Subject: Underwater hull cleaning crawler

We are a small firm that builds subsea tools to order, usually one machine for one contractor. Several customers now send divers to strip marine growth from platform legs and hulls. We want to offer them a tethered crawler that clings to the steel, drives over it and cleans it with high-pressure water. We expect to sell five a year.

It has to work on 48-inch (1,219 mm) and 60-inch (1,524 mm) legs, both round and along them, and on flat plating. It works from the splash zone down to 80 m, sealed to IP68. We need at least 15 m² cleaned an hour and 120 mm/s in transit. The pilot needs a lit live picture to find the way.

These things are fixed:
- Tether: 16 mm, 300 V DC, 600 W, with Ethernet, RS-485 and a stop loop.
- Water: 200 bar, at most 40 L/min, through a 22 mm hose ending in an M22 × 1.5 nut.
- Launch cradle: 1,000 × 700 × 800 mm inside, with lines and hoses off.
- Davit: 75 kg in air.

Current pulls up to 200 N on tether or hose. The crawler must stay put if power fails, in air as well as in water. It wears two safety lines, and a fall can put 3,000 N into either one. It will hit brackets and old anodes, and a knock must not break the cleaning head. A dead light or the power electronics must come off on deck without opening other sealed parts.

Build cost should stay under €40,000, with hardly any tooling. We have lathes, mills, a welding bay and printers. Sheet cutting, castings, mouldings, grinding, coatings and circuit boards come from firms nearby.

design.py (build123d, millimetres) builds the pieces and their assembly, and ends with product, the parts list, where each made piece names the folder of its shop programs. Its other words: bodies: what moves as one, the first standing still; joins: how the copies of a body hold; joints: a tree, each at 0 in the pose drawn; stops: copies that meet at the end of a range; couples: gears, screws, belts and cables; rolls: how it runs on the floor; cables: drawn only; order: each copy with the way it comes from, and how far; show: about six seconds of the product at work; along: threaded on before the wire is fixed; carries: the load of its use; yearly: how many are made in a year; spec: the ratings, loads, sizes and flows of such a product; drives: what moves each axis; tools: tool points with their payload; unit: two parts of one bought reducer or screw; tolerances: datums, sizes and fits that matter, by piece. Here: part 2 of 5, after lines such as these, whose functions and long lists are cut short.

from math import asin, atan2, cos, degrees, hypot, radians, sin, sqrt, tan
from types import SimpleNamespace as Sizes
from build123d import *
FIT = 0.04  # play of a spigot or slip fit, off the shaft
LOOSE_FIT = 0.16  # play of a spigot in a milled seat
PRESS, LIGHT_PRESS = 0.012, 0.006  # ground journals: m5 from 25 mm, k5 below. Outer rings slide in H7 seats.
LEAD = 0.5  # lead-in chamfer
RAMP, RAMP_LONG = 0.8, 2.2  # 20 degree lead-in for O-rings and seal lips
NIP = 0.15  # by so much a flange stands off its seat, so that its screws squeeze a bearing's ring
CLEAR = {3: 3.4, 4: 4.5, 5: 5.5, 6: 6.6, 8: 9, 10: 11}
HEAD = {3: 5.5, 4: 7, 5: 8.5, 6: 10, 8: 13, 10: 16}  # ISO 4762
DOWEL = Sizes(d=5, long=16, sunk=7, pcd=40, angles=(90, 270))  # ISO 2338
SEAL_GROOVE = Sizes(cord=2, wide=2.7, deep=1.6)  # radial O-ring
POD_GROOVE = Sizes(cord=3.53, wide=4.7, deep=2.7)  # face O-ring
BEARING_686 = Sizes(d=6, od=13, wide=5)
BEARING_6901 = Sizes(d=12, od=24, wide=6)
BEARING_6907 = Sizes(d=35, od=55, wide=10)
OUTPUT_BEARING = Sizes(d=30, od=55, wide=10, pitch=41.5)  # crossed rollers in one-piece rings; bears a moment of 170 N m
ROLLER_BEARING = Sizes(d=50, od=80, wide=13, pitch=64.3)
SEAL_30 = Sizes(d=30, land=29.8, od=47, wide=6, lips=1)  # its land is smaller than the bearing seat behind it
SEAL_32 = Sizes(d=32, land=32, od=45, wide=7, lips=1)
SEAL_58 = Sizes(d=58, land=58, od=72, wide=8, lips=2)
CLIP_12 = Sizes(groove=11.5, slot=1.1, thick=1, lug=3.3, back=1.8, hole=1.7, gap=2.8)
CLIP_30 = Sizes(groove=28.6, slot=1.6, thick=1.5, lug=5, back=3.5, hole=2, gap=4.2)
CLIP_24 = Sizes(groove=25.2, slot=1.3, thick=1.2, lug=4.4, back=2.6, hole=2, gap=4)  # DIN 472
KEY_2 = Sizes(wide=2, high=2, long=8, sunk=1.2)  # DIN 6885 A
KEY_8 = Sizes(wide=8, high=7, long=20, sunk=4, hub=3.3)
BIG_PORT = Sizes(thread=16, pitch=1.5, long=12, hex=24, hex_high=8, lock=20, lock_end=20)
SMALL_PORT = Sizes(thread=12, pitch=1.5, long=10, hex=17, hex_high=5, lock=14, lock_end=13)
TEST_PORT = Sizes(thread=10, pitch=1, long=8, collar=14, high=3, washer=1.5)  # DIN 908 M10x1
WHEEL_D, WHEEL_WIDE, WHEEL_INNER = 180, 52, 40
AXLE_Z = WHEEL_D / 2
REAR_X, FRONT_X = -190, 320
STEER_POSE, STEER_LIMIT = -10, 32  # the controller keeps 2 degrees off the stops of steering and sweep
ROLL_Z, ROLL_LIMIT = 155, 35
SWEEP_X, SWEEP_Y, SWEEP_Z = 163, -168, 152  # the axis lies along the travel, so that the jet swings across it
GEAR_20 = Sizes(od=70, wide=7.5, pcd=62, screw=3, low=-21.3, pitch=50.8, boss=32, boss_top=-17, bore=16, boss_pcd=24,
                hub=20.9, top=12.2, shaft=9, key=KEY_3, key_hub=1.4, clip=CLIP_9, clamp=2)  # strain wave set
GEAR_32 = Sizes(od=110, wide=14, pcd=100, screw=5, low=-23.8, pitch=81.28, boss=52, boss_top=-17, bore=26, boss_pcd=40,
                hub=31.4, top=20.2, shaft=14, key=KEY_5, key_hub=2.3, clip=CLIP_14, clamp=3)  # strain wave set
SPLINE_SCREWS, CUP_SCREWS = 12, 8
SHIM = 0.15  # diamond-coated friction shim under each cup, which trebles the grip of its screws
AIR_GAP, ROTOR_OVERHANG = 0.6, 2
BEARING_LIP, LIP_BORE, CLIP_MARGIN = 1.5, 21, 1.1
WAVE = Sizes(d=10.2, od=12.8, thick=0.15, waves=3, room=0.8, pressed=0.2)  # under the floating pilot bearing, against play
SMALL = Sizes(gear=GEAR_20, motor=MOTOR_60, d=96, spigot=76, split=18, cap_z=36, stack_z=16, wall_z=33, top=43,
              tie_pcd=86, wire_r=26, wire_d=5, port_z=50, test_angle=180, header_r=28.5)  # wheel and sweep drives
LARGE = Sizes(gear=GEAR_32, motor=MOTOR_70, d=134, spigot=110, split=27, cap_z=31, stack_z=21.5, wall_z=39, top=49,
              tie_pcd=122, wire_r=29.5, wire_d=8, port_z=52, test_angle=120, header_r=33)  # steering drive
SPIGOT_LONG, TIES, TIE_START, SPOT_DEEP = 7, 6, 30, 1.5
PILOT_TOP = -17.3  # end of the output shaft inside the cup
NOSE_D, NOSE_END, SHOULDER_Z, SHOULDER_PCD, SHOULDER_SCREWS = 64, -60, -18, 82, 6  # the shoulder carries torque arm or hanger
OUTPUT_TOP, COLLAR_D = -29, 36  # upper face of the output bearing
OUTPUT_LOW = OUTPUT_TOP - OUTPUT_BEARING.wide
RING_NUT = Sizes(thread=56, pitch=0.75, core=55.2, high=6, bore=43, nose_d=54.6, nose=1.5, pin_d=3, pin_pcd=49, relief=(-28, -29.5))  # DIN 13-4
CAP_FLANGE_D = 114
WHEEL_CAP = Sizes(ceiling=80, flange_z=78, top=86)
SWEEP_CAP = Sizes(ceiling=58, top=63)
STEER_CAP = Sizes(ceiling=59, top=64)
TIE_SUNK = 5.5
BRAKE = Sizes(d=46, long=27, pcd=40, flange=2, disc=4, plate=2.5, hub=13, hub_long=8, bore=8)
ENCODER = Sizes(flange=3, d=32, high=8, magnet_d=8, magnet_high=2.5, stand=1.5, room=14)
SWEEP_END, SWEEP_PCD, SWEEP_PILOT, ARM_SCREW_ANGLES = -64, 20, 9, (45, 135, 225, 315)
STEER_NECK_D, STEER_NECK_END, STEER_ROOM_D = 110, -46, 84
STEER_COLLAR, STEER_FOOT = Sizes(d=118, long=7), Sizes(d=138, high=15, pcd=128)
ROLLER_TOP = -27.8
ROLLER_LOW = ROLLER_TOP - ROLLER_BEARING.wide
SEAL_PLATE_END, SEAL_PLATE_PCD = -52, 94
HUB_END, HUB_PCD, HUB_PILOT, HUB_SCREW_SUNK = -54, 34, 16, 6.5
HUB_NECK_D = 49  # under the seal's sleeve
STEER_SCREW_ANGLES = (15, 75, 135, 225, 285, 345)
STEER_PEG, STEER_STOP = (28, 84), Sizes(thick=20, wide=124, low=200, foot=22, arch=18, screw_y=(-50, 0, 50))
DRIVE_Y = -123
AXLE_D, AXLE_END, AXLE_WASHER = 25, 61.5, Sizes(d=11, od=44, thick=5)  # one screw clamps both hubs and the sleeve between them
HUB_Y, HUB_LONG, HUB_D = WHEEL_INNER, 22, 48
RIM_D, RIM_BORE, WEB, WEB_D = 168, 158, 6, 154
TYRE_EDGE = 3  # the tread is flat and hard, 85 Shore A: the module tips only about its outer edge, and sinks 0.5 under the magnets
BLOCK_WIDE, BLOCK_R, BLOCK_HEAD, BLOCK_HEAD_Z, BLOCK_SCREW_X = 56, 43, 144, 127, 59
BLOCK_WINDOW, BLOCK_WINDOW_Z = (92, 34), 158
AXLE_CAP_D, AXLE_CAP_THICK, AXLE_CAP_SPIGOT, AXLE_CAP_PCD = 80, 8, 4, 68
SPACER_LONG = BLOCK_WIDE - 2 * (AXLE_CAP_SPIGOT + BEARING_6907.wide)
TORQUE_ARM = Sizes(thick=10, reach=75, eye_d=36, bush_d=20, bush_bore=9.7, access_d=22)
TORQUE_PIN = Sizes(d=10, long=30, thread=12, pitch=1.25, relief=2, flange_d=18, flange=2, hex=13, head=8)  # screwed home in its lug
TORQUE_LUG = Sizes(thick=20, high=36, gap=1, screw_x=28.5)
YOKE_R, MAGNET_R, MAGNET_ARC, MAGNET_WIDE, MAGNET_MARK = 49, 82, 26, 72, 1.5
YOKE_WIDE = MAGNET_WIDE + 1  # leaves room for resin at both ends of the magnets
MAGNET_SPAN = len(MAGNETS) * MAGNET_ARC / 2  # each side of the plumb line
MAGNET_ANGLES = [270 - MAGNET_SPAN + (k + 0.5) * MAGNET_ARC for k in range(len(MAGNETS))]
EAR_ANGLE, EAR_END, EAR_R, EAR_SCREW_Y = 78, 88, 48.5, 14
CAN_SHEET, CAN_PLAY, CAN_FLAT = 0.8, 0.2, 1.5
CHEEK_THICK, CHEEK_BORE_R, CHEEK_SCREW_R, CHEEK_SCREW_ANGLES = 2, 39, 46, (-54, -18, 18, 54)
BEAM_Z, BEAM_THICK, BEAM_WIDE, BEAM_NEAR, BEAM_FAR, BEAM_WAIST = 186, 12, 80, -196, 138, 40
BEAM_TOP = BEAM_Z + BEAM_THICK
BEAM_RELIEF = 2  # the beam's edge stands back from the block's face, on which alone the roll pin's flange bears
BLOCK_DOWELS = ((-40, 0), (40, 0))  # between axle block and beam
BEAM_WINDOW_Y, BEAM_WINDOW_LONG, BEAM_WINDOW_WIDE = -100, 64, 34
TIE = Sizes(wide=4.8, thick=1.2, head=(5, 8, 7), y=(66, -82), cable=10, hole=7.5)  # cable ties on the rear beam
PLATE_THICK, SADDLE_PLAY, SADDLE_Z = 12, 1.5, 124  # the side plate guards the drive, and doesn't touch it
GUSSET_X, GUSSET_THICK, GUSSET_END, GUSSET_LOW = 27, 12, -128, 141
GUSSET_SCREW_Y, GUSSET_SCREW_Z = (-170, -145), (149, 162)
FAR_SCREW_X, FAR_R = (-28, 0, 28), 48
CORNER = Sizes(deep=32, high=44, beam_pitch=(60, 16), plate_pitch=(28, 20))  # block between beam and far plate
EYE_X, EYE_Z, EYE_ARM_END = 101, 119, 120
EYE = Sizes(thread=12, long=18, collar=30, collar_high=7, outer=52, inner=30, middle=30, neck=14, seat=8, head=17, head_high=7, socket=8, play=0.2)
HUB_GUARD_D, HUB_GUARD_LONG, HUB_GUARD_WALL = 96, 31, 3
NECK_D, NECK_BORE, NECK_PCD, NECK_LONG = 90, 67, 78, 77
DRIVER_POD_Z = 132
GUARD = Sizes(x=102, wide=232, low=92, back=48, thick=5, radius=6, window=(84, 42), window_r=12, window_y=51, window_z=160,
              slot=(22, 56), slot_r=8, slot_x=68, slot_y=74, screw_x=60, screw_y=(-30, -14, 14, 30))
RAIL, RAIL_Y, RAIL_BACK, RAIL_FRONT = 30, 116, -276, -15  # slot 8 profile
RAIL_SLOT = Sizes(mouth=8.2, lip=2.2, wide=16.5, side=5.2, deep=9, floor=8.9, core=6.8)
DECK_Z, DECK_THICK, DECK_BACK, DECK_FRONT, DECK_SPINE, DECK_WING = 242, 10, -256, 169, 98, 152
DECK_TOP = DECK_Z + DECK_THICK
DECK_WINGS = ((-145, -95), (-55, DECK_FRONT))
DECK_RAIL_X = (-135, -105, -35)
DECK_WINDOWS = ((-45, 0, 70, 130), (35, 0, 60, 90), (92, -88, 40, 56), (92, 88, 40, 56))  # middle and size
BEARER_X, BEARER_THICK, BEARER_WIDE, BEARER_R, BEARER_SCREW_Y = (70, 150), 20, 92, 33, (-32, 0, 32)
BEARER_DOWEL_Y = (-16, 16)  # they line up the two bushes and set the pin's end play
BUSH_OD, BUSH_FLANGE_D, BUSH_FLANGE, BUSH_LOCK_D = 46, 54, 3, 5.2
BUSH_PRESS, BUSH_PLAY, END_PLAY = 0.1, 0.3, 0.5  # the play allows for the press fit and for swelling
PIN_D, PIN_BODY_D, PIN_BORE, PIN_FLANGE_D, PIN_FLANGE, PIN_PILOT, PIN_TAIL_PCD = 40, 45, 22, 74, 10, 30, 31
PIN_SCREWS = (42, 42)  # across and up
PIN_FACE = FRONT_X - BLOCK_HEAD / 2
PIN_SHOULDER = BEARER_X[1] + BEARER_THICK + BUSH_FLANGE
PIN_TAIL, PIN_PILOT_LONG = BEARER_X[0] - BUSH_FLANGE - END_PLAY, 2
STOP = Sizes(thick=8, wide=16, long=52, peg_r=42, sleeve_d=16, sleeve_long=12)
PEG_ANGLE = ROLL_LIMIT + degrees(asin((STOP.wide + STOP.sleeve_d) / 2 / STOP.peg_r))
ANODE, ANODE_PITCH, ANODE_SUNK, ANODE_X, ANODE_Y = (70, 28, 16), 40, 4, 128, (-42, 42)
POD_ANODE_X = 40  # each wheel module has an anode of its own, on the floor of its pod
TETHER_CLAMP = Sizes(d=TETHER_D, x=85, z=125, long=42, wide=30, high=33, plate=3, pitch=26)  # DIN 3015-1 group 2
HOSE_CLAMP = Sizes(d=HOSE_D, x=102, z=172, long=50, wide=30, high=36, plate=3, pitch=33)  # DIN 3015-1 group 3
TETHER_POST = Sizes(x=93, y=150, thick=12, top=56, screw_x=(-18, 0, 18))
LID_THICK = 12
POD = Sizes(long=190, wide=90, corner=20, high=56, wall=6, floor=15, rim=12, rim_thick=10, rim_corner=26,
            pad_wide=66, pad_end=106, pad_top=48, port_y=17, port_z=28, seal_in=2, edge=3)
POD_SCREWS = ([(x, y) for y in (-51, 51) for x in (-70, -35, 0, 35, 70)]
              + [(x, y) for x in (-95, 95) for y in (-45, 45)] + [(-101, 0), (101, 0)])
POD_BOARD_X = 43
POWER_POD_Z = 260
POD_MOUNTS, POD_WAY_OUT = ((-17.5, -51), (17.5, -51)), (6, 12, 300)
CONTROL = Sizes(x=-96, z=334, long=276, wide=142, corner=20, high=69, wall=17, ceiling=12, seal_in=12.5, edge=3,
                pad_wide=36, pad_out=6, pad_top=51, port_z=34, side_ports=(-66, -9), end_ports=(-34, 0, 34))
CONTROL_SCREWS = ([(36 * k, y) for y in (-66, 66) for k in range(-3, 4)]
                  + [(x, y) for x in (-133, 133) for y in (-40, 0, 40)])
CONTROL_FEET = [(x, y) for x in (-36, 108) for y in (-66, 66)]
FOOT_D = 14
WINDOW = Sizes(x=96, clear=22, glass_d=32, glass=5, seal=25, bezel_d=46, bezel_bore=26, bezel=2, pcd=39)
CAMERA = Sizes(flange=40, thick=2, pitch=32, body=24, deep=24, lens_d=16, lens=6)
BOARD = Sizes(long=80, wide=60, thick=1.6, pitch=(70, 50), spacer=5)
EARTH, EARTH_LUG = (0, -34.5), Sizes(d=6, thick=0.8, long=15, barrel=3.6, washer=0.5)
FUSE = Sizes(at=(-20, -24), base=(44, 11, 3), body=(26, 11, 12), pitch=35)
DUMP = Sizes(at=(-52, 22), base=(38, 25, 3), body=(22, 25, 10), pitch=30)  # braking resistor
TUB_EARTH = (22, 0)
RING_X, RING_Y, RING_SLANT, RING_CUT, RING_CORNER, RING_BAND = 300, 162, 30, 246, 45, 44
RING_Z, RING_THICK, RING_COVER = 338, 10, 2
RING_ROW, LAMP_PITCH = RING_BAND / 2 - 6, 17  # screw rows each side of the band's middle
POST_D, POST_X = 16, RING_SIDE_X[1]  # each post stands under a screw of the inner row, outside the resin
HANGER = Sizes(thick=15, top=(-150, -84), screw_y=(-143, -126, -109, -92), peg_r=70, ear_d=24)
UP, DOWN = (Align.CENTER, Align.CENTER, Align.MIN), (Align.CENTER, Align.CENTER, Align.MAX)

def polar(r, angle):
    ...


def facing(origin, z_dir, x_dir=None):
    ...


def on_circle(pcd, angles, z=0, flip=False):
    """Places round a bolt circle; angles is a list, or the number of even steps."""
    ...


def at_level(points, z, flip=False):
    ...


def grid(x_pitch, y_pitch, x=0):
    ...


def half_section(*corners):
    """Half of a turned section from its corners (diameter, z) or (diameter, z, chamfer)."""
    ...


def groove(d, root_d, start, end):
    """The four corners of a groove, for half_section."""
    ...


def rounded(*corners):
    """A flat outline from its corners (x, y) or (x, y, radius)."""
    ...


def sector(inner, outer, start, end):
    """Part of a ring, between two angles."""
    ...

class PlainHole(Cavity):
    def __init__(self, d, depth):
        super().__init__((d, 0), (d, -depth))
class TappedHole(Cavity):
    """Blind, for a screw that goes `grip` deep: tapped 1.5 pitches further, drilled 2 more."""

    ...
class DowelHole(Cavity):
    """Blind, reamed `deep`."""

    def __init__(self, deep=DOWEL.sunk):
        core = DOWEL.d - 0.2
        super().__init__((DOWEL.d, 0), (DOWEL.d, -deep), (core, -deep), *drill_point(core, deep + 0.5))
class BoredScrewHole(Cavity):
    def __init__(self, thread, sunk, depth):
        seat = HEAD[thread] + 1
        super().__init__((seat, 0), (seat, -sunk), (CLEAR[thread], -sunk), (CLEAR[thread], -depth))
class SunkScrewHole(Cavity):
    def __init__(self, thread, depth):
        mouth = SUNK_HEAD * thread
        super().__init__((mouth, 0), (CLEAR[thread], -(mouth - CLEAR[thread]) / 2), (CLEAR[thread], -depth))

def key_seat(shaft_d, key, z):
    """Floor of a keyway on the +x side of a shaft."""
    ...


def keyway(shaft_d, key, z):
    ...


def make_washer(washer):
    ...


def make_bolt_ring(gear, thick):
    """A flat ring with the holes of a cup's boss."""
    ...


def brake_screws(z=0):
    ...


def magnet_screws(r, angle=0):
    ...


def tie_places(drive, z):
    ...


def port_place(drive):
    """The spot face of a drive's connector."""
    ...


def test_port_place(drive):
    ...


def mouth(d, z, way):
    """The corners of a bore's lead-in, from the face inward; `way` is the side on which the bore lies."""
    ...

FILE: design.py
def make_bearing_nut():
    """Its nose bears on the outer ring at z = 0. A pin spanner turns it."""
    n = RING_NUT
    with BuildPart() as nut:
        revolve(half_section((n.bore, 0), (n.nose_d, 0), (n.nose_d, n.nose - LEAD), (n.thread, n.nose), (n.thread, n.high), (n.bore, n.high)), Axis.Z)
        with PolarLocations(n.pin_pcd / 2, 4):
            Hole(n.pin_d / 2)
    return nut.part


def make_steering_case():
    gear, end, neck, collar = GEAR_32, STEER_NECK_END + NIP, STEER_NECK_D - LOOSE_FIT, STEER_COLLAR.d - LOOSE_FIT
    with BuildPart() as case:
        revolve(half_section(
            *reversed(mouth(ROLLER_BEARING.od, end, 1)), (neck, end, 1), (neck, -STEER_COLLAR.long), (collar, -STEER_COLLAR.long, 1), (collar, 0),
            (STEER_FOOT.d, 0, LEAD), (STEER_FOOT.d, STEER_FOOT.high, LEAD), (LARGE.d, STEER_FOOT.high),
            (LARGE.d, LARGE.split, LEAD), *mouth(gear.od, LARGE.split, -1), (gear.od, 0), (STEER_ROOM_D, 0), (STEER_ROOM_D, gear.low - 1),
            (ROLLER_BEARING.od - 8, gear.low - 1), (ROLLER_BEARING.od - 8, ROLLER_TOP), (ROLLER_BEARING.od, ROLLER_TOP)), Axis.Z)
        with PolarLocations(gear.pcd / 2, SPLINE_SCREWS):
            TappedHole(gear.screw, 11)
        with Locations(tie_places(LARGE, LARGE.split)):
            TappedHole(5, 13.5)
        with Locations(on_circle(STEER_FOOT.pcd, STEER_SCREW_ANGLES, flip=True)):
            TappedHole(5, 10)
        with Locations(on_circle(SEAL_PLATE_PCD, 8, end, flip=True)):
            TappedHole(4, 10)
    return case.part


def seal_levels(drive):
    """Middles of the two O-ring grooves on a motor case."""
    return drive.split - SPIGOT_LONG + SEAL_GROOVE.wide, drive.cap_z + SPIGOT_LONG - SEAL_GROOVE.wide


def rotor_bearing_z(drive):
    return drive.top - BEARING_LIP - BEARING_6901.wide


def motor_case(drive):
    motor, spigot, root = drive.motor, drive.spigot - FIT, drive.spigot - 2 * SEAL_GROOVE.deep
    low, high, half = drive.split - SPIGOT_LONG, drive.cap_z + SPIGOT_LONG, SEAL_GROOVE.wide / 2
    bore, room, stack_top, lip_z = motor.od + FIT, motor.od - 2, drive.stack_z + motor.stack, drive.top - BEARING_LIP
    (first, second), seat, ring_z = seal_levels(drive), BEARING_6901.od, rotor_bearing_z(drive)
    tower = [(motor.od + 8, high), (motor.od + 8, drive.top, LEAD)] if drive.top > high else []
    with BuildPart() as case:
        revolve(half_section(
            (bore, low, LEAD), (spigot, low, LEAD), *groove(spigot, root, first - half, first + half), (spigot, drive.split),
            (drive.d, drive.split, LEAD), (drive.d, drive.cap_z, LEAD), (spigot, drive.cap_z), *groove(spigot, root, second - half, second + half),
            (spigot, high, LEAD), *tower, (LIP_BORE, drive.top), (LIP_BORE, lip_z), (seat, lip_z), *groove(seat, CLIP_24.groove, ring_z, ring_z - CLIP_24.slot),
            (seat, drive.wall_z, 0.3), (room, drive.wall_z), (room, stack_top), (bore, stack_top)), Axis.Z)
        with Locations(tie_places(drive, drive.cap_z)):
            PlainHole(CLEAR[5], drive.cap_z - drive.split)
        with Locations(brake_screws(drive.top)):
            PlainHole(3, drive.top - drive.wall_z)
        with Locations((drive.wire_r, 0, drive.top)):
            PlainHole(drive.wire_d, drive.top - drive.wall_z)
    return case.part


def make_motor_case():
    return motor_case(SMALL)


def make_steering_motor_case():
    return motor_case(LARGE)


def drive_cap(drive, cap, sunk):
    """Closes a drive. The second port serves the leak test."""
    if hasattr(cap, "flange_z"):
        end = [(drive.d, cap.flange_z), (CAP_FLANGE_D, cap.flange_z, LEAD), (CAP_FLANGE_D, cap.top, 1)]
    else:
        end = [(drive.d, cap.top, LEAD)]
    with BuildPart() as cover:
        revolve(half_section(*reversed(mouth(drive.spigot, drive.cap_z, 1)), (drive.d, drive.cap_z, LEAD), *end, (0, cap.top), (0, cap.ceiling), (drive.spigot, cap.ceiling)), Axis.Z)
        with Locations(tie_places(drive, cap.top)):
            if sunk:
                BoredScrewHole(5, TIE_SUNK, cap.top - drive.cap_z)
            else:
                PlainHole(CLEAR[5], cap.top - drive.cap_z)
        for place, port in ((port_place(drive), SMALL_PORT), (test_port_place(drive), TEST_PORT)):
            with Locations(place):
                Cylinder(SMALL_PORT.hex / 2 + 1.5, SPOT_DEEP, align=UP, mode=Mode.SUBTRACT)
                PlainHole(port.thread, (drive.d - drive.spigot) / 2)
    return cover.part


def make_wheel_cap():
    return drive_cap(SMALL, WHEEL_CAP, sunk=False)


def make_sweep_cap():
    return drive_cap(SMALL, SWEEP_CAP, sunk=False)


def make_steering_cap():
    return drive_cap(LARGE, STEER_CAP, sunk=True)


def cup_seat(gear):
    return gear.low - SHIM


JOURNAL_30, JOURNAL_35, JOURNAL_50 = (bearing.d + PRESS for bearing in (OUTPUT_BEARING, BEARING_6907, ROLLER_BEARING))
JOURNAL_6, JOURNAL_12 = (bearing.d + LIGHT_PRESS for bearing in (BEARING_686, BEARING_6901))


def cup_end(gear):
    """The end of an output shaft: it centres the cup and holds the rotor's small bearing."""
    pilot, seat, floor = gear.bore - FIT / 2, BEARING_686.od, PILOT_TOP - BEARING_686.wide - WAVE.room
    return [(pilot, cup_seat(gear)), (pilot, PILOT_TOP, 0.3), (seat, PILOT_TOP, 0.3), (seat, floor), (10, floor), (10, floor - 1), (0, floor - 1)]


def output_journal(start):
    """From the hard-chromed land of the two seals up to the cup, on the wheel and sweep drives."""
    land, clip_z = SEAL_30.land, OUTPUT_LOW - CLIP_30.slot
    return [(land - 2 * RAMP, start), (land, start + RAMP_LONG), (land, clip_z), (CLIP_30.groove, clip_z), (CLIP_30.groove, OUTPUT_LOW),
            (JOURNAL_30, OUTPUT_LOW), (JOURNAL_30, OUTPUT_TOP), (COLLAR_D, OUTPUT_TOP), (COLLAR_D, cup_seat(GEAR_20), 1), *cup_end(GEAR_20)]


def along_axle(y):
    return DRIVE_Y - y


AXLE_SEAT = AXLE_D - FIT / 2
AXLE_KEYS = {side: [Rot(0, 0, angle) * key_seat(AXLE_D, KEY_8, along_axle(side * (HUB_Y + LEAD + KEY_8.long / 2))) for angle in (0, 180)] for side in (-1, 1)}


def make_axle():
    end, shoulder = along_axle(AXLE_END), along_axle(-HUB_Y - HUB_LONG)
    with BuildPart() as axle:
        revolve(half_section((0, end), (AXLE_SEAT, end, LEAD), (AXLE_SEAT, shoulder), *output_journal(shoulder)), Axis.Z)
        for seat in AXLE_KEYS[-1] + AXLE_KEYS[1]:
            with BuildSketch(Plane(seat)):
                SlotOverall(KEY_8.long, KEY_8.wide)
            extrude(amount=KEY_8.high, mode=Mode.SUBTRACT)
        with Locations(Location((0, 0, end), (180, 0, 0))):
            TappedHole(10, 19.5)
        with Locations(on_circle(GEAR_20.boss_pcd, CUP_SCREWS, cup_seat(GEAR_20))):
            TappedHole(3, 5.7)
    return axle.part


def make_sweep_shaft():
    with BuildPart() as shaft:
        revolve(half_section((0, SWEEP_END - 4), (SWEEP_PILOT - FIT, SWEEP_END - 4, LEAD), (SWEEP_PILOT - FIT, SWEEP_END),
                             *output_journal(SWEEP_END)), Axis.Z)
        with Locations(on_circle(GEAR_20.boss_pcd, CUP_SCREWS, cup_seat(GEAR_20))):
            TappedHole(3, 5.7)
        with Locations(on_circle(SWEEP_PCD, ARM_SCREW_ANGLES, SWEEP_END, flip=True)):
            TappedHole(5, 11)
    return shaft.part


HUB_RING_Z = ROLLER_LOW - 3.5


def make_steering_hub():
    d, neck, collar, half, face = JOURNAL_50, HUB_NECK_D - FIT, ROLLER_BEARING.d + 8, SEAL_GROOVE.wide / 2, HUB_END + NIP
    with BuildPart() as hub:
        revolve(half_section((0, HUB_END - 4), (HUB_PILOT - FIT, HUB_END - 4, LEAD), (HUB_PILOT - FIT, face), (neck, face, LEAD),
                             *groove(neck, HUB_NECK_D - 2 * SEAL_GROOVE.deep, HUB_RING_Z - half, HUB_RING_Z + half),
                             (neck, ROLLER_LOW + LEAD), (d, ROLLER_LOW + 2 * LEAD), (d, ROLLER_TOP), (collar, ROLLER_TOP),
                             (collar, cup_seat(GEAR_32), 2.5), *cup_end(GEAR_32)), Axis.Z)
        with Locations(on_circle(GEAR_32.boss_pcd, CUP_SCREWS, cup_seat(GEAR_32))):
            TappedHole(5, 6.2)
        with Locations(on_circle(HUB_PCD, 6, face, flip=True)):
            TappedHole(6, 10.5)
        with Locations(on_circle(DOWEL.pcd, DOWEL.angles, face, flip=True)):
            DowelHole(DOWEL.sunk - NIP)
    return hub.part


def make_steering_sleeve():
    """The seal's hard-chromed land. The beam's screws press it against the bearing's inner ring."""
    land = SEAL_58.land
    with BuildPart() as sleeve:
        revolve(half_section((HUB_NECK_D, HUB_END), (land - 2 * RAMP, HUB_END), (land, HUB_END + RAMP_LONG), (land, ROLLER_LOW),
                             *mouth(HUB_NECK_D, ROLLER_LOW, -1)), Axis.Z)
    return sleeve.part


SEAL_PLATE_RING_Z = ROLLER_LOW - 2.2


def make_seal_plate():
    """Its spigot presses the split outer ring of the bearing together."""
    spigot, half, seal_top = ROLLER_BEARING.od - FIT, SEAL_GROOVE.wide / 2, SEAL_PLATE_END + SEAL_58.wide
    with BuildPart() as plate:
        revolve(half_section(
            (SEAL_58.od, SEAL_PLATE_END, LEAD), (STEER_NECK_D - 2, SEAL_PLATE_END, LEAD), (STEER_NECK_D - 2, STEER_NECK_END), (spigot, STEER_NECK_END),
            *groove(spigot, ROLLER_BEARING.od - 2 * SEAL_GROOVE.deep, SEAL_PLATE_RING_Z - half, SEAL_PLATE_RING_Z + half), (spigot, ROLLER_LOW, 0.3),
            (SEAL_58.od - 4, ROLLER_LOW), (SEAL_58.od - 4, seal_top), (SEAL_58.od, seal_top)), Axis.Z)
        with Locations(on_circle(SEAL_PLATE_PCD, 8, SEAL_PLATE_END, flip=True)):
            SunkScrewHole(4, STEER_NECK_END - SEAL_PLATE_END)
    return plate.part


def rotor_end(drive, braked):
    return drive.top + (BRAKE.long if braked else 0) + ENCODER.stand


BRAKE_KEY_Z = SMALL.top + BRAKE.flange + BRAKE.hub_long / 2


def rotor_shaft(drive, braked):
    gear, motor, shoulder = drive.gear, drive.motor, BEARING_6901.d + 3
    low, end, drum = PILOT_TOP - BEARING_686.wide, rotor_end(drive, braked), motor.bore - FIT
    collar, bearing_z, clip_z = drive.stack_z + motor.stack + ROTOR_OVERHANG, rotor_bearing_z(drive), drive.top - BEARING_LIP
    step = clip_z + CLIP_12.slot + CLIP_MARGIN
    with BuildPart() as shaft:
        revolve(half_section(
            (0, low), (JOURNAL_6, low, 0.3), (JOURNAL_6, PILOT_TOP), (8, PILOT_TOP), (8, -3), (gear.shaft, -3, 0.3),
            *groove(gear.shaft, gear.clip.groove, -gear.clip.slot, 0), (gear.shaft, gear.top), (drum, gear.top, LEAD), (drum, collar),
            (motor.bore + 4, collar), (motor.bore + 4, collar + 1.5), (shoulder, collar + 1.5), (shoulder, bearing_z), (JOURNAL_12, bearing_z),
            *groove(JOURNAL_12, CLIP_12.groove, clip_z, clip_z + CLIP_12.slot), (JOURNAL_12, step, 0.3), (BRAKE.bore, step), (BRAKE.bore, end, 0.3), (0, end)), Axis.Z)
        extrude(keyway(gear.shaft, gear.key, gear.top / 2 - 0.3), amount=gear.key.sunk, mode=Mode.SUBTRACT)
        if braked:
            extrude(keyway(BRAKE.bore, KEY_2, BRAKE_KEY_Z), amount=KEY_2.sunk, mode=Mode.SUBTRACT)
    return shaft.part


def make_wheel_rotor_shaft():
    return rotor_shaft(SMALL, braked=True)


def make_sweep_rotor_shaft():
    return rotor_shaft(SMALL, braked=False)


def make_steering_rotor_shaft():
    return rotor_shaft(LARGE, braked=False)


def make_clamp_ring():
    return make_bolt_ring(GEAR_20, GEAR_20.clamp)


def make_steering_clamp_ring():
    return make_bolt_ring(GEAR_32, GEAR_32.clamp)


# ==== Wheel module

def make_wheel():
    """z = 0 is its inner face."""
    bore = AXLE_D
    with BuildPart() as wheel:
        revolve(half_section((bore, 0, LEAD), (RIM_D, 0), (RIM_D, WHEEL_WIDE), (RIM_BORE, WHEEL_WIDE, 1), (RIM_BORE, HUB_LONG), (bore, HUB_LONG, 0.3)), Axis.Z)
        with BuildSketch(Plane.XY.offset(HUB_LONG)):
            Circle(WEB_D / 2)
            Circle(HUB_D / 2, mode=Mode.SUBTRACT)
        extrude(amount=WEB - HUB_LONG, mode=Mode.SUBTRACT)
        Box(AXLE_D + 2 * KEY_8.hub, KEY_8.wide, HUB_LONG, align=UP, mode=Mode.SUBTRACT)
    return wheel.part


def make_tyre():
    with BuildPart() as tyre:
        with BuildSketch(Plane.XZ):
            add(rounded((RIM_D / 2, 0), (WHEEL_D / 2, 0, TYRE_EDGE), (WHEEL_D / 2, WHEEL_WIDE, TYRE_EDGE), (RIM_D / 2, WHEEL_WIDE)))
        revolve(axis=Axis.Z)
    return tyre.part


# The block and the magnet unit lie about the axle, along z; y points away from the steel.
BLOCK_TOP, BLOCK_NECK = BEAM_Z - AXLE_Z, BLOCK_HEAD_Z - AXLE_Z
AXLE_CAP_ANGLES = (45, 135, 225, 315)
PIN_SEAT = facing((-BLOCK_HEAD / 2, ROLL_Z - AXLE_Z, 0), (-1, 0, 0), (0, 0, 1))


def ear_places(r):
    return [facing((*polar(r, a), z), (*polar(1, a), 0)) for a in (270 - EAR_ANGLE, 270 + EAR_ANGLE) for z in (-EAR_SCREW_Y, EAR_SCREW_Y)]


def block_screws():
    return [facing((x, BLOCK_NECK, 0), (0, -1, 0)) for x in (-BLOCK_SCREW_X, BLOCK_SCREW_X)]


def block_dowels():
    return [facing((x, BLOCK_TOP, -y), (0, 1, 0)) for x, y in BLOCK_DOWELS]

def make_axle_block():
    head, half = BLOCK_HEAD / 2, BLOCK_WIDE / 2
    with BuildPart() as block:
        with BuildSketch():
            add(rounded((-BLOCK_R, 0), (BLOCK_R, 0), (BLOCK_R, BLOCK_NECK, 7.5), (head, BLOCK_NECK), (head, BLOCK_TOP),
                        (-head, BLOCK_TOP), (-head, BLOCK_NECK), (-BLOCK_R, BLOCK_NECK, 7.5)))
            Circle(BLOCK_R)
            Circle(BEARING_6907.od / 2, mode=Mode.SUBTRACT)
            with Locations((0, BLOCK_WINDOW_Z - AXLE_Z)):
                RectangleRounded(*BLOCK_WINDOW, 11, mode=Mode.SUBTRACT)
        extrude(amount=half, both=True)
        chamfer(block.edges().filter_by(GeomType.CIRCLE).filter_by(lambda e: abs(e.radius - BEARING_6907.od / 2) < 0.01), LEAD)
        with Locations(on_circle(AXLE_CAP_PCD, AXLE_CAP_ANGLES, half) + on_circle(AXLE_CAP_PCD, AXLE_CAP_ANGLES, -half, flip=True)):
            TappedHole(4, 8)
        with Locations(block_screws()):
            PlainHole(CLEAR[8], BLOCK_TOP - BLOCK_NECK)
        with Locations(block_dowels()):
            DowelHole()
        with Locations(ear_places(BLOCK_R)):
            TappedHole(6, 8.5)
        with Locations(PIN_SEAT):
            PlainHole(PIN_PILOT, PIN_PILOT_LONG + 0.5)
            with GridLocations(*PIN_SCREWS, 2, 2):
                TappedHole(8, 15)
    return block.part


def make_bearing_spacer():
    od = BEARING_6907.od - 0.1
    with BuildPart() as spacer:
        revolve(half_section((od - 6, 0), (od, 0, LEAD), (od, SPACER_LONG, LEAD), (od - 6, SPACER_LONG)), Axis.Z)
    return spacer.part


def make_axle_sleeve():
    """Carries the block's bearings and has the hard-chromed lands of its seals. The axle slides through it."""
    land, collar, seat_end = SEAL_32.land, BEARING_6907.d + 4, SPACER_LONG / 2 + BEARING_6907.wide
    half = [(collar, SPACER_LONG / 2), (JOURNAL_35, SPACER_LONG / 2), (JOURNAL_35, seat_end, 0.3), (land, seat_end),
            (land, HUB_Y - RAMP_LONG), (land - 2 * RAMP, HUB_Y), (AXLE_D, HUB_Y, LEAD)]
    with BuildPart() as sleeve:
        revolve(half_section(*half, *[(d, -z, *edge) for d, z, *edge in reversed(half)]), Axis.Z)
    return sleeve.part


def make_axle_washer():
    return make_washer(AXLE_WASHER)


TORQUE_ARM_Y = DRIVE_Y - SHOULDER_Z  # its face on the drive's shoulder
LUG_Y = TORQUE_ARM_Y - TORQUE_LUG.gap - TORQUE_LUG.thick / 2
LUG_SCREWS = [(side * TORQUE_LUG.screw_x, LUG_Y) for side in (-1, 1)]
LUG_PIN = facing((0, -TORQUE_LUG.thick / 2, TORQUE_ARM.reach - BLOCK_TOP), (0, -1, 0))


def make_torque_arm():
    """The eye lies toward -y."""
    arm, r = TORQUE_ARM, SMALL.d / 2
    lean = degrees(asin((r - arm.eye_d / 2) / arm.reach))
    (x0, y0), (x1, y1) = polar(r, -lean), polar(arm.eye_d / 2, -lean)
    with BuildPart() as plate:
        with BuildSketch():
            Circle(r)
            add(rounded((x0, y0), (x1, y1 - arm.reach), (-x1, y1 - arm.reach), (-x0, y0)))
            with Locations((0, -arm.reach)):
                Circle(arm.eye_d / 2)
                Circle(arm.bush_d / 2, mode=Mode.SUBTRACT)
            Circle(NOSE_D / 2 + 0.1, mode=Mode.SUBTRACT)
            with PolarLocations(SHOULDER_PCD / 2, SHOULDER_SCREWS):
                Circle(CLEAR[5] / 2, mode=Mode.SUBTRACT)
        extrude(amount=arm.thick)
    return plate.part


def make_torque_lug():
    """It hangs under the beam from z = 0."""
    lug = TORQUE_LUG
    with BuildPart() as block:
        Box(BEAM_WIDE, lug.thick, lug.high, align=DOWN)
        with Locations((-lug.screw_x, 0), (lug.screw_x, 0)):
            TappedHole(8, 13)
        with Locations(LUG_PIN):
            PlainHole(TORQUE_PIN.thread, lug.thick)
    return block.part


def make_torque_pin():
    """Its flange bears on the lug at z = 0, and its plain end stands in the bush."""
    p, thread_end = TORQUE_PIN, 1 - TORQUE_LUG.thick
    with BuildPart() as pin:
        revolve(half_section((0, -p.long), (p.d, -p.long, 1), (p.d, thread_end - 1), (p.thread, thread_end), (p.thread, -p.relief), (p.d, -p.relief), (p.d, 0),
                             (p.flange_d, 0), (p.flange_d, p.flange), (0, p.flange)), Axis.Z)
        with BuildSketch():
            RegularPolygon(p.hex / 2, 6, major_radius=False)
        extrude(amount=p.head)
    return pin.part


CORNER_Y = BEAM_FAR - PLATE_THICK - CORNER.deep / 2
CORNER_SCREWS = [(x, CORNER_Y + y) for x, y in grid(*CORNER.beam_pitch)]
CORNER_PLATE_SCREWS = [(x, BLOCK_TOP - CORNER.high / 2 + y) for x, y in grid(*CORNER.plate_pitch)]


def make_corner_block():
    """Leads the rope's pull from the far plate into the beam, under which it hangs from z = 0."""
    with BuildPart() as block:
        Box(BEAM_WIDE, CORNER.deep, CORNER.high, align=DOWN)
        with GridLocations(*CORNER.beam_pitch, 2, 2):
            TappedHole(8, 13)
        with Locations([facing((x, CORNER.deep / 2, y - BLOCK_TOP), (0, 1, 0)) for x, y in CORNER_PLATE_SCREWS]):
            TappedHole(8, 13)
    return block.part


AXLE_CAP_RING = Sizes(cord=1.5, wide=2, root=52.6)


def make_axle_cap():
    """Its flange bears on the block at z = 0."""
    spigot, low, seal_z = BEARING_6907.od - FIT, -AXLE_CAP_SPIGOT, AXLE_CAP_THICK - SEAL_32.wide
    with BuildPart() as cap:
        revolve(half_section(
            (spigot - 7, low), (spigot, low, 0.3), *groove(spigot, AXLE_CAP_RING.root, (low - AXLE_CAP_RING.wide) / 2, (low + AXLE_CAP_RING.wide) / 2),
            (spigot, 0), (AXLE_CAP_D, 0), (AXLE_CAP_D, AXLE_CAP_THICK, LEAD), (SEAL_32.od, AXLE_CAP_THICK, LEAD), (SEAL_32.od, seal_z),
            (SEAL_32.od - 4, seal_z), (SEAL_32.od - 4, seal_z - 2), (spigot - 7, seal_z - 2)), Axis.Z)
        with Locations(on_circle(AXLE_CAP_PCD, AXLE_CAP_ANGLES, AXLE_CAP_THICK)):
            SunkScrewHole(4, AXLE_CAP_THICK)
    return cap.part


def cheek_screws(z, flip=False):
    return on_circle(2 * CHEEK_SCREW_R, [270 + a for a in CHEEK_SCREW_ANGLES], z, flip)


def make_magnet_yoke():
    half = YOKE_WIDE / 2
    with BuildPart() as yoke:
        with BuildSketch():
            add(sector(BLOCK_R, YOKE_R, 270 - EAR_END, 270 + EAR_END))
            with PolarLocations(EAR_R, 2, 270 - EAR_ANGLE, 4 * EAR_ANGLE):
                Rectangle(5, YOKE_R, align=(Align.MIN, Align.CENTER), mode=Mode.SUBTRACT)
        extrude(amount=half, both=True)
        with Locations(ear_places(EAR_R)):
            PlainHole(CLEAR[6], EAR_R - BLOCK_R + 1)
        with Locations([place for angle in MAGNET_ANGLES for place in magnet_screws(YOKE_R, angle)]):
            PlainHole(3, YOKE_R - BLOCK_R + 1)
        with Locations(cheek_screws(half) + cheek_screws(-half, flip=True)):
            TappedHole(3, 6)
    return yoke.part


CAN_R = MAGNET_R + CAN_PLAY
CAN_WALL = CAN_R - CAN_SHEET - YOKE_R - 0.2  # straight length of each end wall


def can_outline(thick, wall):
    """The room round the magnets, grown by `thick`, with end walls `wall` long."""
    corner, centre_r = CAN_SHEET + thick, CAN_R - CAN_SHEET
    with BuildSketch() as half:
        add(sector(centre_r - wall, CAN_R + thick, -MAGNET_SPAN, 0))
        add(rounded((centre_r - wall, 0), (CAN_R + thick, 0), (CAN_R + thick, CAN_FLAT + corner, corner), (centre_r - wall, CAN_FLAT + corner)))
    right = half.sketch.rotate(Axis.Z, 270 + MAGNET_SPAN)
    return right + right.mirror(Plane.YZ)


def make_magnet_can():
    with BuildPart() as can:
        with BuildSketch():
            add(can_outline(CAN_SHEET, CAN_WALL))
            add(can_outline(0, CAN_WALL + 5), mode=Mode.SUBTRACT)
        extrude(amount=YOKE_WIDE / 2, both=True)
    return can.part


def make_magnet_resin():
    """Fills the can round the magnets, and shuts the slits between its end walls and the yoke."""
    with BuildPart() as resin:
        with BuildSketch():
            add(can_outline(0, CAN_WALL + 5))
            with PolarLocations(0, 2, 270 - MAGNET_SPAN, 4 * MAGNET_SPAN):
                Rectangle(CAN_R - CAN_SHEET - CAN_WALL, 2 * (CAN_FLAT + 2 * CAN_SHEET), align=(Align.MIN, Align.CENTER))
            Circle(YOKE_R, mode=Mode.SUBTRACT)
        extrude(amount=YOKE_WIDE / 2, both=True)
        extrude(sector(YOKE_R - 1, MAGNET_R, 270 - MAGNET_SPAN, 270 + MAGNET_SPAN), amount=MAGNET_WIDE / 2, both=True, mode=Mode.SUBTRACT)
    return resin.part


def make_magnet_cheek():
    """z = 0 lies against the yoke."""
    with BuildPart() as cheek:
        with BuildSketch():
            add(can_outline(CAN_SHEET, CAN_R - CAN_SHEET - CHEEK_BORE_R))
        extrude(amount=CHEEK_THICK)
        with Locations(cheek_screws(CHEEK_THICK)):
            SunkScrewHole(3, CHEEK_THICK)
    return cheek.part


BEAM_SCREWS = ([(x, y) for x in (-GUSSET_X, GUSSET_X) for y in GUSSET_SCREW_Y] + [(x, BEAM_FAR - PLATE_THICK / 2) for x in FAR_SCREW_X])
GUARD_SCREWS = [(GUARD.screw_x, y) for y in GUARD.screw_y]
STEER_PEGS = [(STEER_PEG[0], side * STEER_PEG[1]) for side in (1, -1)]


def make_top_beam():
    edge = BLOCK_HEAD / 2 - BEAM_RELIEF
    side = [(BEAM_WIDE / 2, BEAM_NEAR, 3), (BEAM_WIDE / 2, -BEAM_WAIST - 20, 10), (edge, -BEAM_WAIST, 6), (edge, BEAM_WAIST, 6),
            (BEAM_WIDE / 2, BEAM_WAIST + 20, 10), (BEAM_WIDE / 2, BEAM_FAR, 3)]
    with BuildPart() as beam:
        with BuildSketch():
            add(rounded(*side, *[(-x, y, r) for x, y, r in reversed(side)]))
            with Locations((0, BEAM_WINDOW_Y)):
                RectangleRounded(BEAM_WINDOW_WIDE, BEAM_WINDOW_LONG, 10, mode=Mode.SUBTRACT)
        extrude(amount=BEAM_THICK)
        Hole(HUB_PILOT / 2)
        with Locations(on_circle(HUB_PCD, 6, flip=True)):
            BoredScrewHole(6, HUB_SCREW_SUNK, BEAM_THICK)
        with Locations((-BLOCK_SCREW_X, 0), (BLOCK_SCREW_X, 0), *STEER_PEGS):
            Hole(8 / 2)
        with Locations(LUG_SCREWS + CORNER_SCREWS):
            Hole(CLEAR[8] / 2)
        with Locations(((0.75 * TIE.hole - BEAM_WINDOW_WIDE) / 2, TIE.y[0])):
            Hole(TIE.hole / 2)
        with Locations(on_circle(DOWEL.pcd, DOWEL.angles) + at_level(BLOCK_DOWELS, 0)):
            Hole(DOWEL.d / 2)
        with Locations(BEAM_SCREWS):
            Hole(CLEAR[6] / 2)
        with Locations(GUARD_SCREWS):
            Hole(5 / 2)
    return beam.part


SIDE_SCREWS = [(x, z - AXLE_Z) for x in (-GUSSET_X, GUSSET_X) for z in GUSSET_SCREW_Z]


def make_side_plate():
    half, low = BEAM_WIDE / 2, SADDLE_Z - AXLE_Z
    with BuildPart() as plate:
        with BuildSketch():
            add(rounded((-half, low, 3), (half, low, 3), (half, BLOCK_TOP), (-half, BLOCK_TOP)))
            Circle(SMALL.d / 2 + SADDLE_PLAY, mode=Mode.SUBTRACT)
        extrude(amount=PLATE_THICK)
        with Locations(SIDE_SCREWS):
            Hole(CLEAR[6] / 2)
        with Locations((0, TORQUE_ARM.reach)):  # a socket spanner reaches the torque pin through here
            Hole(TORQUE_ARM.access_d / 2)
    return plate.part


def make_gusset():
    """The origin is the corner between beam and side plate."""
    start = BEAM_NEAR + PLATE_THICK
    long, high = GUSSET_END - start, BEAM_Z - GUSSET_LOW
    with BuildPart() as gusset:
        extrude(rounded((0, 0), (0, -high), (18, -high, 4), (long, -14, 4), (long, 0)), amount=GUSSET_THICK)
        with Locations([facing((y - start, 0, GUSSET_THICK / 2), (0, 1, 0)) for y in GUSSET_SCREW_Y]
                       + [facing((0, z - BEAM_Z, GUSSET_THICK / 2), (-1, 0, 0)) for z in GUSSET_SCREW_Z]):
            TappedHole(6, 8)
    return gusset.part


def make_far_plate():
    half, eye_y = BEAM_WIDE / 2, EYE_Z - AXLE_Z
    with BuildPart() as plate:
        with BuildSketch():
            add(rounded((-half, 0), (30, -32), (EYE_ARM_END, eye_y - 13, 4), (EYE_ARM_END, eye_y + 13, 4), (half, eye_y + 39, 5), (half, BLOCK_TOP), (-half, BLOCK_TOP)))
            Circle(FAR_R)
            add(rounded((52, eye_y - 19, 3), (EYE_X - 15, eye_y - 2, 3), (52, eye_y + 17, 3)), mode=Mode.SUBTRACT)
        extrude(amount=PLATE_THICK)
        with Locations((EYE_X, eye_y)):
            Hole(EYE.thread / 2)
        with Locations(on_circle(NECK_PCD, AXLE_CAP_ANGLES)):
            Hole(CLEAR[6] / 2)
        with Locations(CORNER_PLATE_SCREWS):
            Hole(CLEAR[8] / 2)
        with Locations([facing((x, BLOCK_TOP, PLATE_THICK / 2), (0, 1, 0)) for x in FAR_SCREW_X]):
            TappedHole(6, 13)
    return plate.part


def make_hub_guard():
    bore = HUB_GUARD_D - 2 * HUB_GUARD_WALL
    with BuildPart() as guard:
        revolve(half_section((NECK_BORE - 20, 0), (HUB_GUARD_D, 0, LEAD), (HUB_GUARD_D, HUB_GUARD_LONG, LEAD), (bore, HUB_GUARD_LONG, LEAD),
                             (bore, HUB_GUARD_WALL), (NECK_BORE - 20, HUB_GUARD_WALL)), Axis.Z)
        with Locations(on_circle(NECK_PCD, AXLE_CAP_ANGLES, HUB_GUARD_WALL)):
            PlainHole(CLEAR[6], HUB_GUARD_WALL)
    return guard.part


def make_pod_neck():
    with BuildPart() as neck:
        revolve(half_section((NECK_BORE, 0, LEAD), (NECK_D, 0, 1), (NECK_D, NECK_LONG, 1), (NECK_BORE, NECK_LONG, LEAD)), Axis.Z)
        with Locations(on_circle(NECK_PCD, AXLE_CAP_ANGLES, NECK_LONG)):
            PlainHole(CLEAR[6], NECK_LONG)
        with Locations(facing((0, -NECK_D / 2, NECK_LONG / 2), (0, -1, 0))):
            PlainHole(9, NECK_D / 2 - NECK_BORE / 2 + 1)  # floods and drains the neck
    return neck.part


def make_guard():
    top, inner = BEAM_TOP + GUARD.thick, GUARD.x - GUARD.thick
    with BuildPart() as guard:
        with BuildSketch(Plane.XZ):
            add(rounded((GUARD.back, BEAM_TOP), (inner, BEAM_TOP, GUARD.radius), (inner, GUARD.low), (GUARD.x, GUARD.low),
                        (GUARD.x, top, GUARD.radius + GUARD.thick), (GUARD.back, top)))
        extrude(amount=GUARD.wide / 2, both=True)
        with BuildSketch(Plane.YZ.offset(inner)):
            with Locations((-GUARD.window_y, GUARD.window_z), (GUARD.window_y, GUARD.window_z)):
                RectangleRounded(*GUARD.window, GUARD.window_r)
        extrude(amount=GUARD.thick, mode=Mode.SUBTRACT)
        with BuildSketch(Plane.XY.offset(BEAM_TOP)):
            with Locations((GUARD.slot_x, -GUARD.slot_y), (GUARD.slot_x, GUARD.slot_y)):
                RectangleRounded(*GUARD.slot, GUARD.slot_r)
            with Locations(GUARD_SCREWS):
                Circle(CLEAR[5] / 2)
        extrude(amount=GUARD.thick, mode=Mode.SUBTRACT)
    return guard.part


# ==== Frame

def rail_section():
    slot, face = RAIL_SLOT, RAIL / 2
    side = [(face, slot.mouth / 2), (face - slot.lip, slot.mouth / 2), (face - slot.lip, slot.wide / 2),
            (face - slot.side, slot.wide / 2), (face - slot.deep, slot.floor / 2)]
    with BuildSketch() as section:
        RectangleRounded(RAIL, RAIL, 2)
        with PolarLocations(0, 4):
            Polygon(*side, *[(x, -y) for x, y in reversed(side)], align=None, mode=Mode.SUBTRACT)
        Circle(slot.core / 2, mode=Mode.SUBTRACT)
    return section.sketch


def make_side_rail():
    with BuildPart() as rail:
        extrude(rail_section(), amount=RAIL_FRONT - RAIL_BACK)
        with Locations(facing((RAIL / 2, 0, RAIL / 2), (1, 0, 0))):
            PlainHole(RAIL_SLOT.mouth - 0.1, RAIL)
    return rail.part


CROSS_RAIL_LONG, CROSS_RAIL_THREAD = 2 * RAIL_Y - RAIL, 22


def make_cross_rail():
    with BuildPart() as rail:
        extrude(rail_section(), amount=CROSS_RAIL_LONG)
        with Locations(Location((0, 0, CROSS_RAIL_LONG)), Location((0, 0, 0), (180, 0, 0))):
            PlainHole(8, CROSS_RAIL_THREAD)
    return rail.part


RING_MIDDLE = RING_Y - RING_BAND / 2
POSTS = grid(2 * POST_X, 2 * (RING_MIDDLE - RING_ROW))
RAIL_SCREWS = [(x, y) for y in (-RAIL_Y, RAIL_Y) for x in DECK_RAIL_X]
HANGER_X = SWEEP_X + SHOULDER_Z  # its face on the drive's shoulder
HANGER_SCREWS = [(HANGER_X - HANGER.thick / 2, y) for y in HANGER.screw_y]
STEER_STOP_X = REAR_X + STEER_PEG[0] * cos(radians(STEER_LIMIT)) + STEER_PEG[1] * sin(radians(STEER_LIMIT)) + STOP.sleeve_d / 2
STEER_STOP_SCREWS = [(STEER_STOP_X + STEER_STOP.thick / 2, y) for y in STEER_STOP.screw_y]
STEER_SCREWS = [(REAR_X + x, y) for x, y in (polar(STEER_FOOT.pcd / 2, a) for a in STEER_SCREW_ANGLES)]
FEET = [(CONTROL.x + x, y) for x, y in CONTROL_FEET]
ANODE_SCREWS = [(ANODE_X, y + side * ANODE_PITCH / 2) for y in ANODE_Y for side in (-1, 1)]
TETHER_SCREWS = [(TETHER_POST.x + x, TETHER_POST.y - TETHER_POST.thick / 2) for x in TETHER_POST.screw_x]
BEARER_SCREWS, BEARER_DOWELS = ([(x + BEARER_THICK / 2, y) for x in BEARER_X for y in row] for row in (BEARER_SCREW_Y, BEARER_DOWEL_Y))


def make_deck():
    (a, b), (c, d) = DECK_WINGS
    side = [(DECK_BACK, 40, 10), (REAR_X - 10, DECK_SPINE, 20), (a, DECK_SPINE, 6), (a, DECK_WING, 6), (b, DECK_WING, 6), (b, DECK_SPINE, 6),
            (c, DECK_SPINE, 6), (c, DECK_WING, 6), (d, DECK_WING, 6)]
    with BuildPart() as deck:
        with BuildSketch():
            add(rounded(*side, *[(x, -y, r) for x, y, r in reversed(side)]))
            with Locations((REAR_X, 0)):
                Circle(STEER_COLLAR.d / 2, mode=Mode.SUBTRACT)
            for x, y, long, wide in DECK_WINDOWS:
                with Locations((x, y)):
                    RectangleRounded(long, wide, 15, mode=Mode.SUBTRACT)
            for d, points in ((CLEAR[5], STEER_SCREWS + FEET), (6, ANODE_SCREWS), (CLEAR[6], RAIL_SCREWS + HANGER_SCREWS + TETHER_SCREWS),
                              (CLEAR[8], STEER_STOP_SCREWS + BEARER_SCREWS), (DOWEL.d, BEARER_DOWELS)):
                with Locations(points):
                    Circle(d / 2, mode=Mode.SUBTRACT)
        extrude(amount=DECK_THICK)
        with Locations(at_level(POSTS, 0, flip=True)):
            SunkScrewHole(6, DECK_THICK)
    return deck.part


def make_steering_stop():
    """It hangs under the deck from y = 0. The two sleeves on the rear beam meet its feet."""
    s, half, low = STEER_STOP, STEER_STOP.wide / 2, STEER_STOP.low - DECK_Z
    side = [(half, 0), (half, low), (half - s.foot, low), (half - s.foot - 8, low + s.arch, 8)]
    with BuildPart() as stop:
        extrude(rounded(*side, *[(-x, *rest) for x, *rest in reversed(side)]), amount=s.thick)
        with Locations([facing((y, 0, s.thick / 2), (0, 1, 0)) for y in s.screw_y]):
            TappedHole(8, 15)
    return stop.part


def make_tether_post():
    """It hangs under the deck from y = 0."""
    post, clamps = TETHER_POST, (TETHER_CLAMP, HOSE_CLAMP)
    (x0, low0), (x1, low1) = ((c.x - post.x, c.z - c.long / 2 - DECK_Z) for c in clamps)
    with BuildPart() as plate:
        extrude(rounded((-post.top / 2, 0), (x0 - TETHER_CLAMP.wide / 2, low0, 3), (x0 + TETHER_CLAMP.wide / 2, low0, 3),
                        (x1 + HOSE_CLAMP.wide / 2, low1, 10), (post.top / 2, 0)), amount=post.thick)
        with Locations([(c.x - post.x, c.z - DECK_Z + side * c.pitch / 2) for c in clamps for side in (-1, 1)]):
            Hole(6 / 2)
        with Locations([facing((x, 0, post.thick / 2), (0, 1, 0)) for x in post.screw_x]):
            TappedHole(6, 10)
    return plate.part


PEGS = [polar(STOP.peg_r, 90 + side * PEG_ANGLE) for side in (-1, 1)]
BUSH_LOCK = facing((0, -BEARER_R, BEARER_THICK / 2), (0, -1, 0))  # this screw's tip stands in a hole of the bush
LID_HEADS = [(x, y) for x, y in POD_SCREWS if y < 0 and abs(x) < BEARER_WIDE / 2]  # lid screws whose heads lie in the bearer


def bearer_top(row):
    return [facing((x, DECK_Z - ROLL_Z, BEARER_THICK / 2), (0, 1, 0)) for x in row]


def behind_pod(points):
    return at_level([(x, POWER_POD_Z + y - ROLL_Z) for x, y in points], BEARER_THICK)


def make_roll_bearer():
    """The roll axis is z; y points to the deck."""
    half, top = BEARER_WIDE / 2, DECK_Z - ROLL_Z
    with BuildPart() as bearer:
        extrude(rounded((-half, top), (-half, -BEARER_R, BEARER_R), (half, -BEARER_R, BEARER_R), (half, top)), amount=BEARER_THICK)
        Hole(BUSH_OD / 2)
        chamfer(bearer.edges().filter_by(GeomType.CIRCLE).group_by(SortBy.RADIUS)[0], LEAD)
        with Locations(PEGS):
            Hole(8 / 2)
        with Locations(behind_pod(POD_MOUNTS)):
            PlainHole(CLEAR[6], BEARER_THICK)
        with Locations(behind_pod(LID_HEADS)):
            PlainHole(HEAD[5] + 2.5, 5.5)
        with Locations(bearer_top(BEARER_SCREW_Y)):
            TappedHole(8, 15)
        with Locations(bearer_top(BEARER_DOWEL_Y)):
            DowelHole()
        with Locations(BUSH_LOCK):
            PlainHole(5, BEARER_R - BUSH_OD / 2 + 1)
    return bearer.part


def make_roll_bush():
    od, bore = BUSH_OD + BUSH_PRESS, PIN_D
    with BuildPart() as bush:
        revolve(half_section((bore, -BEARER_THICK, LEAD), (od, -BEARER_THICK, LEAD), (od, 0),
                             (BUSH_FLANGE_D, 0), (BUSH_FLANGE_D, BUSH_FLANGE), (bore, BUSH_FLANGE, 1)), Axis.Z)
        with Locations(facing((od / 2, 0, -BEARER_THICK / 2), (1, 0, 0))):
            PlainHole(BUSH_LOCK_D, (od - bore) / 2 + 1)
    return bush.part


def make_roll_pin():
    """Its flange bears on the axle block at z = 0."""
    shoulder, tail, journal, pilot = PIN_FACE - PIN_SHOULDER, PIN_FACE - PIN_TAIL, PIN_D - BUSH_PLAY, PIN_PILOT - FIT
    with BuildPart() as pin:
        revolve(half_section((PIN_BORE, -PIN_PILOT_LONG), (pilot, -PIN_PILOT_LONG, LEAD), (pilot, 0), (PIN_FLANGE_D, 0, LEAD), (PIN_FLANGE_D, PIN_FLANGE, LEAD), (PIN_BODY_D, PIN_FLANGE),
                             (PIN_BODY_D, shoulder), (journal, shoulder), (journal, tail, 1), (PIN_BORE, tail)), Axis.Z)
        with Locations(at_level(grid(*PIN_SCREWS), PIN_FLANGE)):
            PlainHole(CLEAR[8], PIN_FLANGE)
        with Locations(on_circle(PIN_TAIL_PCD, 4, tail)):
            TappedHole(5, 8)
    return pin.part


def make_stop_arm():
    with BuildPart() as arm:
        with BuildSketch():
            Circle(BUSH_FLANGE_D / 2)
            with Locations((0, STOP.long / 2)):
                RectangleRounded(STOP.wide, STOP.long, 4)
            Circle(PIN_BORE / 2 - 3, mode=Mode.SUBTRACT)
            with PolarLocations(PIN_TAIL_PCD / 2, 4):
                Circle(CLEAR[5] / 2, mode=Mode.SUBTRACT)
        extrude(amount=STOP.thick)
    return arm.part


def make_ring_post():
    long = RING_Z - DECK_TOP
    with BuildPart() as post:
        revolve(half_section((0, 0), (POST_D, 0, LEAD), (POST_D, long, LEAD), (0, long)), Axis.Z)
        with Locations((0, 0, long)):
            TappedHole(5, 13)
        with Locations(Location((0, 0, 0), (180, 0, 0))):
            TappedHole(6, 10)
    return post.part


def make_pod_foot():
    long = CONTROL.z - LID_THICK - DECK_TOP
    with BuildPart() as foot:
        revolve(half_section((CLEAR[5], 0), (FOOT_D, 0, LEAD), (FOOT_D, long, LEAD), (CLEAR[5], long)), Axis.Z)
    return foot.part


# ==== Pods

def seal_line(pod):
    return pod.long - 2 * pod.seal_in, pod.wide - 2 * pod.seal_in, pod.corner - pod.seal_in + (4 if pod is CONTROL else 0)


def seal_groove(pod):
    long, wide, corner = seal_line(pod)
    with BuildSketch() as band:
        RectangleRounded(long + POD_GROOVE.wide, wide + POD_GROOVE.wide, corner + POD_GROOVE.wide / 2)
        RectangleRounded(long - POD_GROOVE.wide, wide - POD_GROOVE.wide, corner - POD_GROOVE.wide / 2, mode=Mode.SUBTRACT)
    return band.sketch


POD_PORTS = [facing((POD.pad_end, y, POD.port_z), (1, 0, 0), (0, 0, 1)) for y in (-POD.port_y, POD.port_y)]
POD_TEST_PORT = facing((-POD.pad_end, 0, POD.port_z), (-1, 0, 0))
NECK_SCREWS = [(AXLE_Z - DRIVER_POD_Z + x, y) for x, y in (polar(NECK_PCD / 2, a) for a in AXLE_CAP_ANGLES)]


def on_floor(x, y):
    """Inside a small tub."""
    return Location((x, y, POD.high - POD.floor), (180, 0, 0))


def foot_screws(part, z=0):
    return [on_floor(*part.at) * Pos(side * part.pitch / 2, 0, z) for side in (-1, 1)]


POD_ANODE = Location((POD_ANODE_X, 0, POD.high), (0, 0, 90))
POD_ANODE_SCREWS = [POD_ANODE * Pos(side * ANODE_PITCH / 2, 0) for side in (-1, 1)]


def small_tub():
    end_wall = POD.pad_end - POD.long / 2 + POD.wall
    with BuildPart() as tub:
        with BuildSketch():
            RectangleRounded(POD.long, POD.wide, POD.corner)
        extrude(amount=POD.high)
        fillet(tub.edges().group_by(Axis.Z)[-1], POD.edge)
        with BuildSketch() as pads:
            RectangleRounded(POD.long, POD.wide, POD.corner)
            RectangleRounded(2 * POD.pad_end, POD.pad_wide, 3)
            fillet([v for v in pads.vertices() if abs(abs(v.Y) - POD.pad_wide / 2) < 0.01 and abs(v.X) < POD.long / 2], 8.5)
        extrude(amount=POD.pad_top)
        with BuildSketch():
            RectangleRounded(POD.long + 2 * POD.rim, POD.wide + 2 * POD.rim, POD.rim_corner)
        extrude(amount=POD.rim_thick)
        with BuildSketch():
            RectangleRounded(POD.long - 2 * POD.wall, POD.wide - 2 * POD.wall, POD.corner - POD.wall)
        extrude(amount=POD.high - POD.floor, mode=Mode.SUBTRACT)
        extrude(seal_groove(POD), amount=POD_GROOVE.deep, mode=Mode.SUBTRACT)
        with Locations(at_level([p for p in POD_SCREWS if p[1]], 0, flip=True)):
            PlainHole(5, POD.rim_thick)
        with Locations(at_level([p for p in POD_SCREWS if not p[1]], 0, flip=True)):
            TappedHole(5, 8)
        with Locations(POD_PORTS):
            PlainHole(BIG_PORT.thread, end_wall)
        with Locations(POD_TEST_PORT):
            PlainHole(TEST_PORT.thread, end_wall)
    return tub.part


def make_power_tub():
    with BuildPart() as tub:
        add(small_tub())
        with Locations(*foot_screws(FUSE), *foot_screws(DUMP), on_floor(*TUB_EARTH)):
            TappedHole(3, 5)
    return tub.part


def make_driver_tub():
    with BuildPart() as tub:
        add(small_tub())
        with Locations(at_level(NECK_SCREWS, POD.high) + POD_ANODE_SCREWS):
            TappedHole(6, 8)
    return tub.part

def make_pod_lid():
    with BuildPart() as lid:
        with BuildSketch():
            RectangleRounded(POD.long + 2 * POD.rim, POD.wide + 2 * POD.rim, POD.rim_corner)
            with Locations(POD_SCREWS):
                Circle(CLEAR[5] / 2, mode=Mode.SUBTRACT)
            with Locations(POD_MOUNTS):
                Circle(6 / 2, mode=Mode.SUBTRACT)
        extrude(amount=-LID_THICK)
        with Locations(grid(*BOARD.pitch, -POD_BOARD_X) + grid(*BOARD.pitch, POD_BOARD_X) + [EARTH]):
            TappedHole(3, 5.4)
    return lid.part


SIDE_PORTS = [facing((x, -CONTROL.wide / 2 - CONTROL.pad_out, CONTROL.port_z), (0, -1, 0), (1, 0, 0)) for x in CONTROL.side_ports]
END_PORTS = [facing((CONTROL.long / 2, y, CONTROL.port_z), (1, 0, 0), (0, 0, 1)) for y in CONTROL.end_ports]
CONTROL_CEILING = CONTROL.high - CONTROL.ceiling
GLASS_Z = CONTROL.high - WINDOW.glass


def bezel_screws(z):
    return [Pos(WINDOW.x, 0, z) * place for place in on_circle(WINDOW.pcd, 4)]


def make_control_tub():
    pod = CONTROL
    with BuildPart() as tub:
        with BuildSketch():
            RectangleRounded(pod.long, pod.wide, pod.corner)
        extrude(amount=pod.high)
        fillet(tub.edges().group_by(Axis.Z)[-1], pod.edge)
        extrude(control_outline(), amount=pod.pad_top)
        with BuildSketch():
            RectangleRounded(pod.long - 2 * pod.wall, pod.wide - 2 * pod.wall, 10.5)
        extrude(amount=CONTROL_CEILING, mode=Mode.SUBTRACT)
        extrude(seal_groove(pod), amount=POD_GROOVE.deep, mode=Mode.SUBTRACT)
        with Locations(at_level(CONTROL_SCREWS, 0, flip=True)):
            TappedHole(5, 8)
        with Locations(SIDE_PORTS):
            PlainHole(BIG_PORT.thread, pod.wall + pod.pad_out)
        with Locations(END_PORTS):
            PlainHole(BIG_PORT.thread, pod.wall)
        with Locations((WINDOW.x, 0, pod.high)):
            PlainHole(WINDOW.glass_d + 0.2, WINDOW.glass)
            PlainHole(WINDOW.clear, pod.ceiling)
        with BuildSketch(Plane.XY.offset(GLASS_Z)):
            with Locations((WINDOW.x, 0)):
                Circle((WINDOW.seal + SEAL_GROOVE.cord + SEAL_GROOVE.wide) / 2)
                Circle((WINDOW.seal + SEAL_GROOVE.cord - SEAL_GROOVE.wide) / 2, mode=Mode.SUBTRACT)
        extrude(amount=-SEAL_GROOVE.deep, mode=Mode.SUBTRACT)
        with Locations(bezel_screws(pod.high)):
            TappedHole(3, 6)
        with Locations(at_level(grid(CAMERA.pitch, CAMERA.pitch, WINDOW.x), CONTROL_CEILING, flip=True)):
            TappedHole(3, 6)
    return tub.part
